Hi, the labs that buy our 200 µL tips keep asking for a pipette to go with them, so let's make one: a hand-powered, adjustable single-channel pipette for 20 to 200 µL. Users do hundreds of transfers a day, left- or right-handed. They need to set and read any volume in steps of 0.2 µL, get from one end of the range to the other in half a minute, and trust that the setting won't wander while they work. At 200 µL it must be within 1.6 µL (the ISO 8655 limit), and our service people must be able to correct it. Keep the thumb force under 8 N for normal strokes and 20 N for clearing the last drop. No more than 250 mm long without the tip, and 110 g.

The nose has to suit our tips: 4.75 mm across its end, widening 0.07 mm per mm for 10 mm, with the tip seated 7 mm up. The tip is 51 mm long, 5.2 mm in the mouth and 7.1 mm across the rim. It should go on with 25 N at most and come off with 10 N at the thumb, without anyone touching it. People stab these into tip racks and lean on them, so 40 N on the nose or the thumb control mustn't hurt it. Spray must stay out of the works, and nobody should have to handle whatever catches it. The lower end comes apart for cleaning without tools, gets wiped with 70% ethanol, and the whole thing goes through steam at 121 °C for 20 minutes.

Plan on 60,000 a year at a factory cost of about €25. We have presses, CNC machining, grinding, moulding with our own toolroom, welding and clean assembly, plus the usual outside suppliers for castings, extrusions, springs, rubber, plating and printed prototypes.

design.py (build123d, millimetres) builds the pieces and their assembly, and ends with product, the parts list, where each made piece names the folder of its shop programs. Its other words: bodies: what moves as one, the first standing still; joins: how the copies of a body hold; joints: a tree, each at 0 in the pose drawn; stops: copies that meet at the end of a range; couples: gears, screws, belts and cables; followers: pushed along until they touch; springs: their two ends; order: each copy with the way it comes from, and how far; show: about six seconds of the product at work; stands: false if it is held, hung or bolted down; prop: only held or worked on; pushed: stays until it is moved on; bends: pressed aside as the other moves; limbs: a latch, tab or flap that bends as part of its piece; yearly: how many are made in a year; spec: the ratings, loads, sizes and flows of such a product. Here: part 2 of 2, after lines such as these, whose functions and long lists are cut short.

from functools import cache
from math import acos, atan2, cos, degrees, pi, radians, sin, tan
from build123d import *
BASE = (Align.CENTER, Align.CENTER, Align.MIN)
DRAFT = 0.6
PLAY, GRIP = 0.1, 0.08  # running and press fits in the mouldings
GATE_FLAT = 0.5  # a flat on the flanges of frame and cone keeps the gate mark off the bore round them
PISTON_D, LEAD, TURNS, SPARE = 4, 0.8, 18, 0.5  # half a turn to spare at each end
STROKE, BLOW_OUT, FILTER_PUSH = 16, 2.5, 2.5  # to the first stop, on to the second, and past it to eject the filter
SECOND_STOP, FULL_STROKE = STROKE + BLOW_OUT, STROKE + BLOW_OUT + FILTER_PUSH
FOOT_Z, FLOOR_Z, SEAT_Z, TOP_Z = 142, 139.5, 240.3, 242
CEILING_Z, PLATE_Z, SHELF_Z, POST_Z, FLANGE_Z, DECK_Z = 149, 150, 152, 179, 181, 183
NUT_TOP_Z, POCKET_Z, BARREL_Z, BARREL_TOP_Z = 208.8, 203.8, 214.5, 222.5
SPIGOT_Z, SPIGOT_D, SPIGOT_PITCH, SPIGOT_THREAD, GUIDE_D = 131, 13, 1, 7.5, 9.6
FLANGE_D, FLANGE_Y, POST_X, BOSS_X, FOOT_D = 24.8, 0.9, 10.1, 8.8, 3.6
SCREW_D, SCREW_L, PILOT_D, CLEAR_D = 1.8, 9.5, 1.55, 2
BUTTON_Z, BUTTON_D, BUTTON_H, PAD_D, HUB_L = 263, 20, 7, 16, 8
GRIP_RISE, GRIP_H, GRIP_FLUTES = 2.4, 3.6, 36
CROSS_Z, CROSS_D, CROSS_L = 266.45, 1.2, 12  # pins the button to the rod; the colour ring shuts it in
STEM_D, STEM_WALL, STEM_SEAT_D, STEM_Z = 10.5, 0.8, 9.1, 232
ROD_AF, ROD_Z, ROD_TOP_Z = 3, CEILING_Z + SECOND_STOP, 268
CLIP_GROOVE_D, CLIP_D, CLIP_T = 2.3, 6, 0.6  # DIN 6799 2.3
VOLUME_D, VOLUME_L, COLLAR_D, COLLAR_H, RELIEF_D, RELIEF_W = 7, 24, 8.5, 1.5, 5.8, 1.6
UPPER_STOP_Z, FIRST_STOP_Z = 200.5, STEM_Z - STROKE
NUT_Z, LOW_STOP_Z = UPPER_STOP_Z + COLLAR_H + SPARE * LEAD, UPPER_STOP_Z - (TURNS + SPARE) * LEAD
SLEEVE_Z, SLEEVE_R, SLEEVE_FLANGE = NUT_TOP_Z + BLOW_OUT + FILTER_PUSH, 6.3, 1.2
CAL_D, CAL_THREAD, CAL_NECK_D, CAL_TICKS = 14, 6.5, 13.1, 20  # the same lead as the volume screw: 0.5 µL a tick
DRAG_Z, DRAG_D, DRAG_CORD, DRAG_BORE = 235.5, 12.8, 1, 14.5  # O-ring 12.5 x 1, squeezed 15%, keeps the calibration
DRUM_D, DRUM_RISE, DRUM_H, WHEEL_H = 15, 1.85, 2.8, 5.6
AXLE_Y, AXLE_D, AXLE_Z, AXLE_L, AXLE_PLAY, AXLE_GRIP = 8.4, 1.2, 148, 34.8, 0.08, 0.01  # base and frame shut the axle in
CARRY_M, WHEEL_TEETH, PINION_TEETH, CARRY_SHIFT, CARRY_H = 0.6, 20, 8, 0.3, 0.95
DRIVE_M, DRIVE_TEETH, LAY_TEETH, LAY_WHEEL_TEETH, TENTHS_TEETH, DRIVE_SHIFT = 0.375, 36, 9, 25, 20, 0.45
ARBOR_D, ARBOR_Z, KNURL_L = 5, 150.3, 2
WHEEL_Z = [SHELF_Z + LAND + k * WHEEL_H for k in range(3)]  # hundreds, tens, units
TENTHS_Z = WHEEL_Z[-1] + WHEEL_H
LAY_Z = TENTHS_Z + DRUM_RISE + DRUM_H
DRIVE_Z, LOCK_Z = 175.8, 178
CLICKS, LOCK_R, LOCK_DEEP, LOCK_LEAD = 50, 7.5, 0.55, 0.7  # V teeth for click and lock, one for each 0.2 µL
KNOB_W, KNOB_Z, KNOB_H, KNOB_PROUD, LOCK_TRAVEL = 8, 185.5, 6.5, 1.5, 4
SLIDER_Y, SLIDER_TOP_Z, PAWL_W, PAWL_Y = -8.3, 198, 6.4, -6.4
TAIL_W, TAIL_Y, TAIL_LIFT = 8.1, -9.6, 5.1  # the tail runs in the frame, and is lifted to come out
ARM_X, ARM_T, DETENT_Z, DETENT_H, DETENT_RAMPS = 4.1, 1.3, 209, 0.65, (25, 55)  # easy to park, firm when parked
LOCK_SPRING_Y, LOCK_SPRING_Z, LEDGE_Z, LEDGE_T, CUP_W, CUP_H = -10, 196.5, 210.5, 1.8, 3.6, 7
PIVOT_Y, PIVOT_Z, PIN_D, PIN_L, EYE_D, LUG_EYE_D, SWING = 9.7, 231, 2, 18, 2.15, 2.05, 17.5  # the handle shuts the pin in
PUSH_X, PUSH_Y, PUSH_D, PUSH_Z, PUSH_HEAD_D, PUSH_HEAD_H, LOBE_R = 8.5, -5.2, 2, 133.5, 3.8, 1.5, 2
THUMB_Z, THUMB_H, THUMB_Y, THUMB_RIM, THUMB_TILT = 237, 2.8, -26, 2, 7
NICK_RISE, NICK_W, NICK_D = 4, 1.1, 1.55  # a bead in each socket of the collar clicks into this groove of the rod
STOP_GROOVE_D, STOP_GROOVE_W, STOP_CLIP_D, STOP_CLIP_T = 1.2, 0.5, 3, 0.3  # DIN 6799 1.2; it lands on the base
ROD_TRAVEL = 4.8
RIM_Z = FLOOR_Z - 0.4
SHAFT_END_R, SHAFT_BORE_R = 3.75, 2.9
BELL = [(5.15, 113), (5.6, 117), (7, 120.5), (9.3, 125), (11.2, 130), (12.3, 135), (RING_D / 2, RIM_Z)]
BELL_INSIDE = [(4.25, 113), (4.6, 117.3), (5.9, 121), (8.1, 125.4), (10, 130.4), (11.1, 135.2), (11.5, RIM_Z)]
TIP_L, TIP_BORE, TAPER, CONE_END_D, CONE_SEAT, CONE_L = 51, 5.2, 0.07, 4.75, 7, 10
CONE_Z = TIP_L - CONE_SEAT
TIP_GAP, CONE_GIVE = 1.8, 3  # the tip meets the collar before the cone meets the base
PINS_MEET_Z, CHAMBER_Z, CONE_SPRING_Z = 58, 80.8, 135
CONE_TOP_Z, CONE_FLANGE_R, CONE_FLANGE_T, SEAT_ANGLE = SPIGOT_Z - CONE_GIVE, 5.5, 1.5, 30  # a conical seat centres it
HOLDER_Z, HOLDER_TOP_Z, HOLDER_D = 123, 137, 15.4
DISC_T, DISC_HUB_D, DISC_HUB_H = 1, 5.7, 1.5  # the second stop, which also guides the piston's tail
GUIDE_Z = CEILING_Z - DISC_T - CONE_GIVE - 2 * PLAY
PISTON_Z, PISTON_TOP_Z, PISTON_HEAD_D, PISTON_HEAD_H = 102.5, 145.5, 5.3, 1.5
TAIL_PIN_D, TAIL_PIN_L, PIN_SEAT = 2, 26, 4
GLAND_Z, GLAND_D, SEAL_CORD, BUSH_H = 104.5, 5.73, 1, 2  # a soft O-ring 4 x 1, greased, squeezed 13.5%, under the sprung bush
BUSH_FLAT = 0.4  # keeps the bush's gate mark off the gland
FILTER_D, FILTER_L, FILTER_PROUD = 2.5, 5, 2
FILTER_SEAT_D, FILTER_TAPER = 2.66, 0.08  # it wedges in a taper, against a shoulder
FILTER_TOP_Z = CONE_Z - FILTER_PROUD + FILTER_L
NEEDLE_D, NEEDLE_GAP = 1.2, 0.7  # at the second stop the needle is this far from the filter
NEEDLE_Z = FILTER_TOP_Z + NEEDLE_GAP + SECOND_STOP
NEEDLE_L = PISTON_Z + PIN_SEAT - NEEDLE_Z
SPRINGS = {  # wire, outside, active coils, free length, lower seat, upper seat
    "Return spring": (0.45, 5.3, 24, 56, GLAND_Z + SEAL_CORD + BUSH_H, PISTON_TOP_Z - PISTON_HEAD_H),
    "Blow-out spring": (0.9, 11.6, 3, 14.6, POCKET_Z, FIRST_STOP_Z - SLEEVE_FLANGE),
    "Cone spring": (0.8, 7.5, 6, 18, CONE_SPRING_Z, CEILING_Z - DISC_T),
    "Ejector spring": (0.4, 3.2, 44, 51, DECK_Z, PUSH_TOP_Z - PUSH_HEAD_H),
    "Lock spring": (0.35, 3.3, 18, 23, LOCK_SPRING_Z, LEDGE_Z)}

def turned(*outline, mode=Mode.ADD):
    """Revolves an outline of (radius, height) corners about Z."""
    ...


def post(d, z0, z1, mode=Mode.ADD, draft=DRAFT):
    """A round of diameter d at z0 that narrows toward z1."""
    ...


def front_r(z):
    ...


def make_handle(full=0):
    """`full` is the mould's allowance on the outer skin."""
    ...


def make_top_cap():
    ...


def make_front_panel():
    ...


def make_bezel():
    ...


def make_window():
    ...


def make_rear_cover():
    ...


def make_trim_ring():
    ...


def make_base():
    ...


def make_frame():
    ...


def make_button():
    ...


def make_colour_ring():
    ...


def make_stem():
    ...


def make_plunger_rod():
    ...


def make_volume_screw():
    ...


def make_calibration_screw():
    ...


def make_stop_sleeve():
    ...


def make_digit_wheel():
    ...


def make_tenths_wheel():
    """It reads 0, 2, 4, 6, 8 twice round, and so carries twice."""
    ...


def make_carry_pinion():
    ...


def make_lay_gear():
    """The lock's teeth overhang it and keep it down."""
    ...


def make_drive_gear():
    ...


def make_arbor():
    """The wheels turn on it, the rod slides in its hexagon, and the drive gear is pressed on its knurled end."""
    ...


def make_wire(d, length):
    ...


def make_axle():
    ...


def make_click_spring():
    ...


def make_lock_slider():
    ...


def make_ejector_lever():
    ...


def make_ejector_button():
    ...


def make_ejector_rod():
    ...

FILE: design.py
def flared(bell, end_r):
    """The solid inside a straight shaft that flares into a bell."""
    end_z = TIP_L + TIP_GAP
    with BuildPart() as solid:
        with BuildSketch(Plane.XZ):
            with BuildLine():
                Polyline(bell[-1], (0, bell[-1][1]), (0, end_z), (end_r, end_z), bell[0])
                Spline(*bell, tangents=[(0.025, 1), (0.05, 1)])
            make_face()
        revolve(axis=Axis.Z)
    return solid.part


def make_ejector_collar():
    r, bead_z = PUSH_D / 2 + 0.02, PUSH_Z + NICK_RISE
    with BuildPart() as socket:  # a slit makes a finger of the boss's inner half, which alone has the bead
        turned((0, PUSH_Z), (r, PUSH_Z), (r, bead_z - NICK_W / 2), (NICK_D / 2, bead_z - 0.25), (NICK_D / 2, bead_z),
               (r, bead_z + NICK_W / 2), (r, RIM_Z), (0, RIM_Z))
        with Locations((0, 0, PUSH_Z)):
            Cylinder(r, RIM_Z - PUSH_Z, 180, align=None)
        with BuildSketch(Plane.YZ):
            Polygon((-0.35, PUSH_Z), (0.35, PUSH_Z), (0.42, RIM_Z), (-0.42, RIM_Z), align=None)
        extrude(amount=2, both=True)
    with BuildPart() as room:
        add(flared(BELL_INSIDE, SHAFT_BORE_R))
        with BuildSketch(Plane.XY.offset(RIM_Z)):  # bosses for the rods
            for side in (1, -1):
                SlotCenterPoint((side * PUSH_X * 1.2, PUSH_Y * 1.2), (side * PUSH_X, PUSH_Y), 3.7)
        extrude(amount=-18, taper=-DRAFT, mode=Mode.SUBTRACT)
    with BuildPart() as collar:
        add(flared(BELL, SHAFT_END_R))
        add(room.part, mode=Mode.SUBTRACT)
        for side in (1, -1):
            add(Pos(side * PUSH_X, PUSH_Y) * Rot(Z=degrees(atan2(PUSH_Y, side * PUSH_X)) - 90) * socket.part, mode=Mode.SUBTRACT)
    return collar.part


# ---- Lower part

def on_seat(r):
    """The point of the cone's seat at a radius."""
    return r, CONE_TOP_Z - CONE_FLANGE_T - (CONE_FLANGE_R - r) / tan(radians(SEAT_ANGLE))


def make_tip_cone(stock=0):
    """Cone and cylinder in one, with a long sleeve that slides in the base. `stock` is left in the seal's gland, for the reamer."""
    end_r, seat_r, gland_r, guide_r = CONE_END_D / 2, FILTER_SEAT_D / 2, GLAND_D / 2 - stock, GUIDE_D / 2
    root_r = guide_r + (GUIDE_Z - CONE_TOP_Z) * tan(radians(DRAFT))
    with BuildPart() as cone:
        turned((seat_r, CONE_Z), (end_r - 0.2, CONE_Z), (end_r + 0.01, CONE_Z + 0.3), (end_r + TAPER * CONE_L / 2, CONE_Z + CONE_L),
               (3.1, CHAMBER_Z), (3.3, GLAND_Z - 4), (3.8, GLAND_Z - 1.2), on_seat(4.15), on_seat(CONE_FLANGE_R), (CONE_FLANGE_R, CONE_TOP_Z),
               (root_r, CONE_TOP_Z), (guide_r, GUIDE_Z), (3.93, GUIDE_Z), (3.83, CONE_SPRING_Z), (3.15, CONE_SPRING_Z),
               (gland_r, GLAND_Z + 2.5), (gland_r, GLAND_Z + 0.1), (2.3, GLAND_Z - 0.2), (2.07, CHAMBER_Z), (1.5, CHAMBER_Z - 0.4),
               (1.25, PINS_MEET_Z + 0.5), (0.95, PINS_MEET_Z), (1.05, FILTER_TOP_Z),
               (seat_r - FILTER_TAPER * (FILTER_TOP_Z - CONE_Z) / 2, FILTER_TOP_Z))
        split(bisect_by=Plane.YZ.offset(CONE_FLANGE_R - GATE_FLAT), keep=Keep.BOTTOM)
    return cone.part


def make_cone_holder():
    shoulder, top = SPIGOT_Z - HOLDER_Z, HOLDER_TOP_Z - HOLDER_Z
    seat = [(r, z - HOLDER_Z) for r, z in (on_seat(CONE_FLANGE_R + 0.2), on_seat(4.35))]
    with BuildPart() as holder:
        turned((4.35, 0), (5.8, 0), (HOLDER_D / 2 - 0.1, shoulder - 2), (HOLDER_D / 2, top), (SPIGOT_D / 2, top), (SPIGOT_D / 2, shoulder),
               (CONE_FLANGE_R + 0.25, shoulder), *seat)
        with PolarLocations(HOLDER_D / 2 + 0.4, 12, 15):  # finger flutes
            Cone(0.95, 0.7, top, align=BASE, mode=Mode.SUBTRACT)
    return holder.part


def make_piston():
    """A ground plunger; the needle is welded into its lower end and the tail into its head."""
    r, top, low, high = PISTON_D / 2, PISTON_TOP_Z - PISTON_Z, NEEDLE_D / 2, TAIL_PIN_D / 2
    with BuildPart() as piston:
        turned((low, 0), (r - 0.4, 0), (r, 1), (r, top - PISTON_HEAD_H), (PISTON_HEAD_D / 2, top - PISTON_HEAD_H), (PISTON_HEAD_D / 2, top),
               (high, top), (high, top - PIN_SEAT), (high - 0.05, top - PIN_SEAT - 0.5), (0, top - PIN_SEAT - 0.5 - 0.6 * high),
               (0, PIN_SEAT + 0.6 * low), (low, PIN_SEAT))
    return piston.part


def make_needle():
    return make_wire(NEEDLE_D, NEEDLE_L)


def make_seal_bush():
    with BuildPart() as bush:
        post(GLAND_D - PLAY, 0, BUSH_H, draft=0)
        post(PISTON_D + PLAY, 0, BUSH_H, Mode.SUBTRACT, 0)
        split(bisect_by=Plane.YZ.offset((GLAND_D - PLAY) / 2 - BUSH_FLAT), keep=Keep.BOTTOM)
    return bush.part


def make_stop_disc():
    with BuildPart() as disc:
        post(GUIDE_D - PLAY, 0, DISC_T, draft=0)
        post(DISC_HUB_D, 0, -DISC_HUB_H)
        post(TAIL_PIN_D + PLAY, -DISC_HUB_H, DISC_T, Mode.SUBTRACT, 0)
    return disc.part


def make_spring(name):
    wire, outside, _, _, low, high = SPRINGS[name]
    with BuildPart() as spring:
        with BuildSketch():
            Circle(outside / 2)
            Circle(outside / 2 - wire, mode=Mode.SUBTRACT)
        extrude(amount=high - low)
    return spring.part


# ---- Bought

def make_tip():
    mouth = TIP_BORE / 2
    with BuildPart() as tip:
        turned((0.25, 0), (0.5, 0), (1.9, 14), (2.7, 28), (3, TIP_L - 9.5), (3.4, TIP_L - 9.5), (3.55, TIP_L), (mouth, TIP_L),
               (mouth - TAPER * CONE_L / 2, TIP_L - CONE_L), (2.2, 28), (1.5, 14))
    return tip.part


def make_filter():
    with BuildPart() as plug:
        Cylinder(FILTER_D / 2, FILTER_L, align=BASE)
    return plug.part


def make_o_ring(inside=PISTON_D, cord=SEAL_CORD):
    with BuildPart() as ring:
        Torus((inside + cord) / 2, cord / 2)
    return ring.part


def make_e_clip(groove_d=CLIP_GROOVE_D, d=CLIP_D, thickness=CLIP_T):
    with BuildPart() as clip:
        with BuildSketch():
            Circle(d / 2)
            Circle(groove_d / 2, mode=Mode.SUBTRACT)
            Rectangle(d, 0.84 * groove_d, align=(Align.MIN, Align.CENTER), mode=Mode.SUBTRACT)
        extrude(amount=thickness)
    return clip.part


def make_pin(d=PIN_D, length=PIN_L):
    with BuildPart() as pin:
        Cylinder(d / 2, length, align=BASE)
        chamfer(pin.edges().filter_by(GeomType.CIRCLE), d / 10)
    return pin.part


def make_screw():
    with BuildPart() as screw:
        turned((0, -SCREW_L), (0.2, -SCREW_L), (SCREW_D / 2, 1.45 - SCREW_L), (SCREW_D / 2, 0), (1.7, 0), (1.7, 0.85), (1.2, 1.5), (0, 1.5))
        with Locations((0, 0, 0.7)), PolarLocations(0, 2, 0, 180):
            Box(1.7, 0.4, 1, align=BASE, mode=Mode.SUBTRACT)
    return screw.part


def spring_at(name, x=0, y=0):
    return Pos(x, y, SPRINGS[name][4]) * make_spring(name)


if __name__ == "__main__":
    screw, digit, pinion, push_rod = make_screw(), make_digit_wheel(), make_carry_pinion(), make_ejector_rod()
    stop_clip = Rot(Z=90) * make_e_clip(STOP_GROOVE_D, STOP_CLIP_D, STOP_CLIP_T)
    assembly = Compound(children=[
        Pos() * make_handle(),  # Handle-1
        Pos() * make_top_cap(),  # Top cap-1
        Pos() * make_front_panel(),  # Front panel-1
        Pos() * make_bezel(),  # Bezel-1
        Pos() * make_window(),  # Window-1
        Pos() * make_rear_cover(),  # Rear cover-1
        Pos(Z=FLOOR_Z) * make_trim_ring(),  # Trim ring-1
        Pos() * make_base(),  # Base-1
        Pos() * make_frame(),  # Frame-1
        *[Pos(x, 0, DECK_Z) * screw for x in (POST_X, -POST_X)],  # Screw
        *[Pos(x, 0, FLOOR_Z) * Rot(X=180) * screw for x in (BOSS_X, -BOSS_X)],  # Screw
        Pos(Z=BUTTON_Z) * make_button(),  # Button-1
        Pos(Z=BUTTON_Z + GRIP_RISE) * make_colour_ring(),  # Colour ring-1
        Pos(Z=STEM_Z) * make_stem(),  # Stem-1
        Pos(Z=ROD_Z) * make_plunger_rod(),  # Plunger rod-1
        Pos(0, CROSS_L / 2, CROSS_Z) * Rot(X=90) * make_pin(CROSS_D, CROSS_L),  # Cross pin-1
        Pos(Z=UPPER_STOP_Z - CLIP_T) * make_e_clip(),  # E-clip-1
        Pos(Z=UPPER_STOP_Z) * make_volume_screw(),  # Volume screw-1
        Pos(Z=FIRST_STOP_Z) * make_calibration_screw(),  # Calibration screw-1
        Pos(Z=DRAG_Z + DRAG_CORD / 2) * make_o_ring(DRAG_D, DRAG_CORD),  # Drag ring-1
        Pos(Z=SLEEVE_Z) * make_stop_sleeve(),  # Stop sleeve-1
        spring_at("Blow-out spring"),  # Blow-out spring-1
        Pos(Z=ARBOR_Z) * make_arbor(),  # Arbor-1
        *[Pos(Z=z) * digit for z in WHEEL_Z],  # Digit wheel
        *[Pos(0, AXLE_Y, z + DRUM_RISE + DRUM_H) * pinion for z in WHEEL_Z],  # Carry pinion
        Pos(Z=TENTHS_Z) * make_tenths_wheel(),  # Tenths wheel-1
        Pos(0, AXLE_Y, LAY_Z) * make_lay_gear(),  # Lay gear-1
        Pos(Z=DRIVE_Z) * make_drive_gear(),  # Drive gear-1
        Pos(0, AXLE_Y, AXLE_Z) * make_axle(),  # Axle-1
        Pos(Z=POST_Z) * make_click_spring(),  # Click spring-1
        Pos() * make_lock_slider(),  # Lock slider-1
        spring_at("Lock spring", y=LOCK_SPRING_Y),  # Lock spring-1
        Pos() * make_ejector_lever(),  # Ejector lever-1
        Pos(Z=THUMB_Z) * make_ejector_button(),  # Ejector button-1
        Pos(-PIN_L / 2, PIVOT_Y, PIVOT_Z) * Rot(Y=90) * make_pin(),  # Pivot pin-1
        *[Pos(x, PUSH_Y, PUSH_Z) * push_rod for x in (PUSH_X, -PUSH_X)],  # Ejector rod
        *[Pos(x, PUSH_Y, SHELF_Z + ROD_TRAVEL) * stop_clip for x in (PUSH_X, -PUSH_X)],  # Stop clip
        *[spring_at("Ejector spring", x, PUSH_Y) for x in (PUSH_X, -PUSH_X)],  # Ejector spring
        Pos() * make_ejector_collar(),  # Ejector collar-1
        Pos(Z=PISTON_Z) * make_piston(),  # Piston-1
        Pos(Z=NEEDLE_Z) * make_needle(),  # Needle-1
        Pos(Z=ROD_Z - TAIL_PIN_L) * make_pin(TAIL_PIN_D, TAIL_PIN_L),  # Tail pin-1
        Pos(Z=GLAND_Z + SEAL_CORD / 2) * make_o_ring(),  # O-ring-1
        Pos(Z=GLAND_Z + SEAL_CORD) * make_seal_bush(),  # Seal bush-1
        Pos(Z=CEILING_Z - DISC_T) * make_stop_disc(),  # Stop disc-1
        spring_at("Return spring"),  # Return spring-1
        Pos() * make_tip_cone(),  # Tip cone-1
        spring_at("Cone spring"),  # Cone spring-1
        Pos(Z=HOLDER_Z) * make_cone_holder(),  # Cone holder-1
        Pos(Z=CONE_Z - FILTER_PROUD) * make_filter(),  # Filter-1
        Pos() * make_tip(),  # Tip-1
    ])


def made(name, material, finish, **more):
    return {name: {"folder": name.lower().replace(" ", "_").replace("-", "_"), "material": material, "finish": finish, **more}}


def thread(male, d, pitch, z0, z1):
    return {"male": male, "d": d, "pitch": pitch, "from": [0, 0, z0], "to": [0, 0, z1]}


def on_axis(z):
    return [0, 0, z]


def joint(name, kind, on, moves, z, **more):
    return {"name": name, "type": kind, "on": on, "moves": moves, "at": on_axis(z), "axis": UP, **more}


def seated(name, low, high, copy=1, x=0, y=0):
    return {"copy": f"{name}-{copy}", "from": [high, [x, y, SPRINGS[name][5]]], "to": [low, [x, y, SPRINGS[name][4]]]}


def put(*copies, way=(0, 0, 1), travel=40, **more):
    return {"put": [c if c[0] == "@" or c[-1].isdigit() else f"{c}-1" for c in copies], "from": list(way), "travel": travel, **more}


def act(name, joint_name, grip, at, by, *curve):
    return {"act": name, "joint": joint_name, "from": curve[0][0], "to": curve[-1][0], "grip": f"{grip}-1", "at": at, "hold": "Handle-1",
            "by": by, "curve": [list(point) for point in curve], "source": "worked"}


UP, DOWN, FRONT, BACK, RIGHT = [0, 0, 1], [0, 0, -1], [0, -1, 0], [0, 1, 0], [1, 0, 0]
WHITE, GREY, BLACK, YELLOW, STEEL = "#f2f2f4 plastic", "#33363d plastic", "#111113 plastic", "#f2dc1e plastic", "stainless steel"
LOWEST, HIGHEST, CLICK, TIP_OFF = -360 * (TURNS + SPARE), 360 * SPARE, 360 / CLICKS, -15
BUTTON_TOP, KNOB_Y = on_axis(BUTTON_Z + BUTTON_H), 0.2 - front_r(KNOB_Z) - KNOB_PROUD
LOCK_DRAG, PISTON_DRAG = ["Lock spring-1", ["Lock slider-1", "Front panel-1"]], ["Return spring-1", ["O-ring-1", "Piston-1"]]
CLICK_DRAG = ["Click spring-1", ["Click spring-1", "Drive gear-1"]]
TAPER_GRIP, FILTER_GRIP = ["Tip-1", "Tip cone-1"], ["Filter-1", "Tip cone-1"]
STAGES = [  # pinion, its copy, the wheel that steps it, and the wheel that it turns
    ("first carry", 3, "Tenths wheel-1", "units"), ("second carry", 2, "Digit wheel-3", "tens"), ("third carry", 1, "Digit wheel-2", "hundreds")]

product = {
    "name": "Adjustable single-channel pipette, 20-200 µL",
    "yearly": 60000,
    "stands": False,
    "pieces": {
        **made("Handle", "PP-GF30", WHITE),
        **made("Top cap", "PP-GF30", GREY),
        **made("Front panel", "PPSU", GREY),
        **made("Bezel", "PC", BLACK),
        **made("Window", "PC", "clear"),
        **made("Rear cover", "PP", BLACK),
        **made("Trim ring", "stainless steel 304", "chrome"),
        **made("Base", "PPS-GF40", BLACK, threads=[thread(True, SPIGOT_D, SPIGOT_PITCH, SPIGOT_Z, SPIGOT_Z + SPIGOT_THREAD)]),
        **made("Frame", "PPS-GF40", BLACK, threads=[thread(False, VOLUME_D, LEAD, NUT_TOP_Z, NUT_Z),
                                                    thread(False, CAL_D, LEAD, BARREL_TOP_Z, BARREL_Z)]),
        **made("Button", "PP", GREY),
        **made("Colour ring", "PP", YELLOW),
        **made("Stem", "stainless steel 304", "chrome"),
        **made("Plunger rod", "stainless steel 303", STEEL),
        **made("Volume screw", "stainless steel 303", STEEL, threads=[thread(True, VOLUME_D, LEAD, VOLUME_L, COLLAR_H + RELIEF_W)]),
        **made("Calibration screw", "PPS-GF40", BLACK, threads=[thread(True, CAL_D, LEAD, 0, CAL_THREAD)]),
        **made("Stop sleeve", "PPS-GF40", BLACK),
        **made("Digit wheel", "PEI", GREY),
        **made("Tenths wheel", "PEI", GREY),
        **made("Carry pinion", "PEEK", WHITE),
        **made("Lay gear", "PEEK", WHITE),
        **made("Drive gear", "PEEK", WHITE),
        **made("Arbor", "stainless steel 303", STEEL),
        **made("Axle", "stainless steel 304", STEEL),
        **made("Click spring", "stainless spring steel 301", STEEL, flexible=True),
        **made("Lock slider", "PEI", BLACK),
        **made("Ejector lever", "PPS-GF40", GREY),
        **made("Ejector button", "PP", YELLOW),
        **made("Ejector rod", "stainless steel 304", STEEL),
        **made("Ejector collar", "PP", WHITE),
        **made("Piston", "stainless steel 316", STEEL),
        **made("Needle", "stainless steel 316", STEEL),
        **made("Seal bush", "PEEK", WHITE),
        **made("Stop disc", "PPS-GF40", BLACK),
        **made("Tip cone", "PVDF", BLACK),
        **made("Cone holder", "PVDF", BLACK, threads=[thread(False, SPIGOT_D, SPIGOT_PITCH, HOLDER_TOP_Z - HOLDER_Z, SPIGOT_Z - HOLDER_Z)]),
        **{name: made(name, "stainless spring steel 301", STEEL)[name] for name in SPRINGS},
        "Screw": {"bought": "TAPPING 1.8x9.5", "material": "stainless steel 304", "finish": STEEL},
        "Pivot pin": {"bought": "ISO2338 2x18", "material": "stainless steel 304", "finish": STEEL},
        "Cross pin": {"bought": "ISO2338 1.2x12", "material": "stainless steel 304", "finish": STEEL},
        "Tail pin": {"bought": "ISO2338 2x26", "material": "stainless steel 304", "finish": STEEL},
        "E-clip": {"bought": "DIN6799 2.3", "material": "stainless spring steel 301", "finish": STEEL},
        "Stop clip": {"bought": "E-clip DIN 6799 1.2", "material": "stainless spring steel 301", "finish": STEEL, "grams": 0.01},
        "O-ring": {"bought": "ORING 4x1, 60 Shore A", "material": "rubber FKM", "finish": "black rubber"},
        "Drag ring": {"bought": "ORING 12.5x1", "material": "rubber FKM", "finish": "black rubber"},
        "Filter": {"bought": "porous PE tip cone filter 2.5 x 5", "material": "HDPE", "finish": WHITE, "grams": 0.02},
        "Tip": {"bought": "pipette tip 200 µL", "material": "PP medical", "finish": "clear", "grams": 0.3, "prop": True}},
    "bodies": {
        "frame": ["Handle-1"],
        "dial": ["Arbor-1", "Drive gear-1"],
        "screw": ["Volume screw-1"],
        "plunger": ["Button-1", "Colour ring-1", "Stem-1", "Plunger rod-1", "Cross pin-1", "E-clip-1"],
        "calibration": ["Calibration screw-1", "Drag ring-1"],
        "sleeve": ["Stop sleeve-1", "Blow-out spring-1"],
        "disc": ["Stop disc-1"],
        "piston": ["Piston-1", "Needle-1", "Tail pin-1"],
        "lay": ["Lay gear-1"], "tenths": ["Tenths wheel-1"],
        **{pinion: [f"Carry pinion-{k}"] for pinion, k, _, _ in STAGES},
        **{digit: [f"Digit wheel-{k}"] for _, k, _, digit in STAGES},
        "lock": ["Lock slider-1"],
        "lever": ["Ejector lever-1", "Ejector button-1"],
        "ejector": ["Ejector rod-1", "Ejector rod-2", "Stop clip-1", "Stop clip-2", "Ejector collar-1", "Ejector spring-1", "Ejector spring-2"],
        "cone": ["Tip cone-1", "O-ring-1", "Seal bush-1"],
        "filter": ["Filter-1"],
        "tip": ["Tip-1"]},
    "joins": [
        # the window is welded by ultrasound, needle and tail by laser
        ["Trim ring-1", "Handle-1", "snap"], ["Rear cover-1", "Handle-1", "press"], ["Window-1", "Bezel-1", "weld"],
        ["Drive gear-1", "Arbor-1", "press"], ["Axle-1", "Base-1", "press"],
        ["Needle-1", "Piston-1", "weld"], ["Tail pin-1", "Piston-1", "weld"],
        ["Stop clip-1", "Ejector rod-1", "snap"], ["Stop clip-2", "Ejector rod-2", "snap"],
        ["Button-1", "Plunger rod-1", "press"], ["Cross pin-1", "Button-1", "press"], ["Stem-1", "Button-1", "press"],
        ["Colour ring-1", "Button-1", "snap"], ["E-clip-1", "Plunger rod-1", "snap"], ["Ejector button-1", "Ejector lever-1", "snap"],
        ["Ejector collar-1", "Ejector rod-1", "snap"], ["Ejector collar-1", "Ejector rod-2", "snap"]],
    "joints": [
        # the detent holds the lock only at the top; elsewhere its spring shuts it
        joint("lock", "slide", "frame", "lock", KNOB_Z, at=[0, LOCK_SPRING_Y, KNOB_Z], range=[0, LOCK_TRAVEL],
              holds_by=["Lock slider-1", "Front panel-1"]),
        joint("volume", "screw", "frame", "screw", NUT_Z, pitch=LEAD, range=[LOWEST, HIGHEST], after={"lock": LOCK_TRAVEL}),
        # the sprung piston holds the plunger up; the range is that at 200 µL, and shortens by 0.8 with each turn down
        joint("plunger", "slide", "screw", "plunger", UPPER_STOP_Z, range=[-FULL_STROKE, 0], holds_by=["Tail pin-1", "Plunger rod-1"]),
        # a turn either way is what calibration uses; the thread runs further
        joint("calibration", "screw", "frame", "calibration", FIRST_STOP_Z, pitch=LEAD, range=[-360, 360],
              holds_by=["Drag ring-1", "Top cap-1"]),
        joint("blow-out", "slide", "calibration", "sleeve", SLEEVE_Z, range=[STROKE - FULL_STROKE, 0]),
        joint("second stop", "slide", "frame", "disc", CEILING_Z, range=[-FILTER_PUSH, 0]),
        joint("piston", "slide", "frame", "piston", PISTON_Z, range=[-FULL_STROKE, SPARE * LEAD]),
        joint("dial", "hinge", "frame", "dial", DRIVE_Z),
        joint("lay", "hinge", "frame", "lay", LAY_Z, at=[0, AXLE_Y, LAY_Z]),
        joint("tenths", "hinge", "frame", "tenths", TENTHS_Z),
        *[joint(pinion, "hinge", "frame", pinion, 0, at=[0, AXLE_Y, WHEEL_Z[k - 1] + WHEEL_H]) for pinion, k, _, _ in STAGES],
        *[joint(digit, "hinge", "frame", digit, WHEEL_Z[k - 1]) for _, k, _, digit in STAGES],
        joint("eject", "hinge", "frame", "lever", 0, at=[0, PIVOT_Y, PIVOT_Z], axis=RIGHT, range=[0, SWING]),
        joint("collar", "slide", "frame", "ejector", FLOOR_Z, range=[-ROD_TRAVEL, 0]),
        joint("cone", "slide", "frame", "cone", CONE_TOP_Z, range=[0, CONE_GIVE]),
        joint("tip", "slide", "cone", "tip", CONE_Z, range=[TIP_OFF, 0], loose=True, holds_by=["Tip-1", "Tip cone-1"]),
        joint("filter", "slide", "cone", "filter", CONE_Z, range=[-FILTER_L, 0], comes_out=True, holds_by=FILTER_GRIP)],

    "stops": [
        {"joint": "lock", "at": 0, "between": ["Lock slider-1", "Frame-1"]},
        {"joint": "lock", "at": LOCK_TRAVEL, "between": ["Lock slider-1", "Front panel-1"]},
        {"joint": "volume", "at": HIGHEST, "between": ["Volume screw-1", "Frame-1"]},
        {"joint": "volume", "at": LOWEST, "between": ["Volume screw-1", "Drive gear-1"]},
        {"joint": "plunger", "at": 0, "between": ["E-clip-1", "Volume screw-1"]},
        {"joint": "plunger", "at": -FULL_STROKE, "between": ["Stem-1", "Stop sleeve-1"]},
        {"joint": "blow-out", "at": 0, "between": ["Stop sleeve-1", "Calibration screw-1"]},
        {"joint": "blow-out", "at": STROKE - FULL_STROKE, "between": ["Stop sleeve-1", "Frame-1"]},
        {"joint": "second stop", "at": 0, "between": ["Stop disc-1", "Base-1"]},
        {"joint": "eject", "at": 0, "between": ["Ejector lever-1", "Top cap-1"]},
        {"joint": "eject", "at": SWING, "between": ["Ejector lever-1", "Front panel-1"]},
        {"joint": "collar", "at": -ROD_TRAVEL, "between": ["Stop clip-1", "Base-1"]},
        {"joint": "cone", "at": 0, "between": ["Tip cone-1", "Cone holder-1"]},
        {"joint": "cone", "at": CONE_GIVE, "between": ["Tip cone-1", "Base-1"]},
        {"joint": "filter", "at": 0, "between": FILTER_GRIP}],
    "couples": [
        {"follows": "dial", "drive": "volume", "ratio": 1, "between": ["Arbor-1", "Plunger rod-1"]},
        {"follows": "lay", "drive": "dial", "ratio": -DRIVE_TEETH / LAY_TEETH, "between": ["Lay gear-1", "Drive gear-1"]},
        {"follows": "tenths", "drive": "lay", "ratio": -LAY_WHEEL_TEETH / TENTHS_TEETH, "between": ["Tenths wheel-1", "Lay gear-1"]},
        *[{"follows": digit, "drive": pinion, "ratio": -PINION_TEETH / WHEEL_TEETH, "between": [f"Digit wheel-{k}", f"Carry pinion-{k}"]}
          for pinion, k, _, digit in STAGES]],
    "followers": [
        {"joint": "blow-out", "between": ["Stop sleeve-1", "Stem-1"], "toward": 1},
        {"joint": "second stop", "between": ["Stop disc-1", "Plunger rod-1"], "toward": 1},
        {"joint": "piston", "between": ["Tail pin-1", "Plunger rod-1"], "toward": 1},
        {"joint": "filter", "between": ["Filter-1", "Needle-1"], "pushed": True},
        {"joint": "collar", "between": ["Ejector rod-1", "Ejector lever-1"], "toward": 1},
        {"joint": "right detent", "between": ["Lock slider-1", "Front panel-1"], "toward": -1},
        {"joint": "left detent", "between": ["Lock slider-1", "Front panel-1"], "toward": -1},
        *[{"joint": pinion, "between": [f"Carry pinion-{k}", driver], "pushed": True} for pinion, k, driver, _ in STAGES]],
    "limbs": [{"name": name, "of": "Lock slider-1", "at": [side * ARM_X, -9.5, SLIDER_TOP_Z], "axis": [0, -side, 0], "range": [0, 3.8],
               "box": [[side * ARM_X - 1.5, -12, SLIDER_TOP_Z], [side * ARM_X + 1.5, -8, DETENT_Z + 2]]}
              for name, side in (("right detent", 1), ("left detent", -1))],
    "bends": [["Click spring-1", "Drive gear-1"]],
    "springs": [
        seated("Return spring", "cone", "piston"), seated("Blow-out spring", "frame", "sleeve"), seated("Cone spring", "cone", "disc"),
        seated("Lock spring", "lock", "frame", y=LOCK_SPRING_Y),
        seated("Ejector spring", "frame", "ejector", 1, PUSH_X, PUSH_Y), seated("Ejector spring", "frame", "ejector", 2, -PUSH_X, PUSH_Y)],
    "order": [
        {"group": "metering head", "steps": [
            put("Frame"), put("Volume screw", way=DOWN, travel=45),
            {"group": "rod", "steps": [put("Plunger rod"), put("E-clip", way=(-1, 0, 0), travel=6)]}, put("@rod", way=DOWN, travel=90),
            put("Blow-out spring", travel=70), put("Stop sleeve", travel=60), put("Calibration screw", travel=55)]},
        {"group": "works", "steps": [
            put("Base"), put("Axle"), put("Arbor"), *[put(f"{name}-{k}") for k in (1, 2, 3) for name in ("Digit wheel", "Carry pinion")],
            put("Tenths wheel"), put("Lay gear"), put("Drive gear"), put("Click spring"),
            put("@metering head"), put("Screw-1", "Screw-2", travel=100),
            put("Ejector spring-1", "Ejector spring-2", travel=90), put("Ejector rod-1", "Ejector rod-2", travel=140),
            put("Stop clip-1", "Stop clip-2", way=FRONT, travel=10),
            {"put": ["Lock slider-1"], "path": [[0, 0, TAIL_LIFT], [0, -15, 0]]}, put("Lock spring", way=FRONT, travel=15),
            put("Front panel", way=FRONT, travel=15),
            {"group": "lever", "steps": [put("Ejector lever"), put("Ejector button", travel=10)]}, put("@lever"),
            put("Drag ring"), put("Top cap"), put("Pivot pin", way=RIGHT, travel=30)]},
        put("Handle"), put("Trim ring", way=DOWN, travel=15), put("Rear cover", way=FRONT, travel=35),
        {"group": "display", "steps": [put("Bezel"), put("Window", way=BACK, travel=10)]}, put("@display", travel=110),
        put("@works", travel=120), put("Screw-3", "Screw-4", way=DOWN, travel=20),
        {"group": "knob", "steps": [put("Button"), put("Stem", way=DOWN, travel=15)]}, put("@knob"),
        put("Cross pin", way=FRONT, travel=20), put("Colour ring", travel=10),
        {"group": "piston", "steps": [put("Piston"), put("Tail pin", travel=10), put("Needle", way=DOWN, travel=10)]},
        {"group": "cylinder", "steps": [
            put("Tip cone"), put("O-ring", travel=45), put("Seal bush", travel=45), put("Return spring"), put("@piston", travel=90),
            put("Cone spring"), put("Stop disc", travel=25)]},
        put("@cylinder", way=DOWN, travel=45), put("Cone holder", way=DOWN, travel=100), put("Ejector collar", way=DOWN, travel=100),
        put("Filter", way=DOWN, travel=6), put("Tip", way=DOWN, travel=15)],
    "show": [
        {"move": {"plunger": -STROKE}, "seconds": 0.6}, {"move": {"plunger": 0}, "seconds": 0.7},
        {"move": {"plunger": -STROKE}, "seconds": 0.5}, {"move": {"plunger": -SECOND_STOP}, "seconds": 0.3},
        {"move": {"plunger": 0}, "seconds": 0.4},
        {"move": {"eject": SWING, "tip": TIP_OFF}, "seconds": 0.6}, {"move": {"eject": 0}, "seconds": 0.3},
        {"move": {"plunger": -SECOND_STOP}, "seconds": 0.4}, {"move": {"plunger": -FULL_STROKE}, "seconds": 0.5},
        {"move": {"plunger": 0}, "seconds": 0.4}, {"move": {"lock": LOCK_TRAVEL}, "seconds": 0.4},
        *[{"move": {"volume": -CLICK * k / 120}, "seconds": 0.01, "steady": True} for k in range(1, 121)],
        {"move": {"lock": 0}, "seconds": 0.4}],
    "spec": {
        # the length is without the tip; it works at 4 to 40 degrees and is only sterilised at 121
        "size": [None, None, 228], "grams": 98, "range_c": [4, 121],
        "mates": [["Tip cone-1", "tip cone 200"]],
        "wetted": ["Tip-1", "Tip cone-1", "Piston-1", "Needle-1", "O-ring-1", "Ejector collar-1"],
        "meets": ["water", "ethanol", "autoclave"],
        "flows": [{"of": "air", "bar": 0.05, "in": on_axis(TIP_L), "out": [1.3, 0, PISTON_Z - 1], "bore": 1.5}],
        "work": [{"drive": "plunger", "by": "finger", "out": "piston", "travel": FULL_STROKE, "newtons": 0.1},
                 {"drive": "eject", "by": "finger", "out": "collar", "travel": 4, "newtons": 15}],
        "loads": [{"on": "Button-1", "newtons": 50, "way": DOWN, "at": BUTTON_TOP}, {"joint": "eject", "newtons": 30},
                  {"joint": "volume", "newton_metres": 0.3},
                  {"on": "Tip cone-1", "newtons": 50, "way": UP, "at": on_axis(CONE_Z)}],
        "acts": [
            act("unlock volume", "lock", "Lock slider", [0, KNOB_Y, KNOB_Z], LOCK_DRAG,
                (0, 3), (2, 3.7), (3.3, 10), (3.45, 5.6), (3.55, -1.7), (LOCK_TRAVEL, 4.3)),
            act("volume dial", "volume", "Colour ring", [BUTTON_D / 2, 0, BUTTON_Z + GRIP_RISE + GRIP_H / 2], CLICK_DRAG,
                (0, 18), (-3, 33), (-4.2, -9), (-CLICK, -3), (-CLICK - 0.1, 18),
                (LOWEST + CLICK, 20), (LOWEST + 4.2, 35), (LOWEST + 3, -8), (LOWEST, 30)),
            act("lock volume", "lock", "Lock slider", [0, KNOB_Y, KNOB_Z + KNOB_H], LOCK_DRAG,
                (LOCK_TRAVEL, -4.3), (3.55, 7.4), (3.45, -2.7), (3.3, -5.9), (2, -3.6), (0, -3)),
            act("tip on", "tip", "Tip", [3.5, 0, TIP_L - 5], [TAPER_GRIP], (TIP_OFF, 0), (-0.6, 0), (0, 13)),
            act("cone gives way", "cone", "Tip", [3.5, 0, TIP_L - 5], ["Cone spring-1", "Return spring-1"], (0, 15), (TIP_GAP, 19.5)),
            act("plunger first stop", "plunger", "Button", BUTTON_TOP, PISTON_DRAG, (0, 0), (-0.1, 3.6), (-0.5, 3.5), (-STROKE, 5.8)),
            act("draw up", "plunger", "Button", BUTTON_TOP, PISTON_DRAG, (-STROKE, -4.6), (0, -2.2)),
            act("plunger blow-out", "plunger", "Button", BUTTON_TOP, ["Blow-out spring-1", *PISTON_DRAG],
                (-STROKE, 5.8), (-STROKE - 0.1, 12.6), (-SECOND_STOP, 17.5)),
            act("tip eject", "eject", "Ejector button", [0, THUMB_Y + 1, THUMB_Z + 1], ["Ejector spring-1", "Ejector spring-2", TAPER_GRIP],
                (0, 1.6), (6.8, 2), (7.3, 7.5), (9.3, 2.2), (SWING, 2.8)),
            act("eject filter", "plunger", "Button", BUTTON_TOP, ["Cone spring-1", "Blow-out spring-1", *PISTON_DRAG, FILTER_GRIP],
                (-SECOND_STOP, 17.5), (-SECOND_STOP - 0.1, 29.5), (-SECOND_STOP - NEEDLE_GAP, 32), (-SECOND_STOP - 0.8, 37), (-20.2, 36.5),
                (-FULL_STROKE, 39.5))]},
}
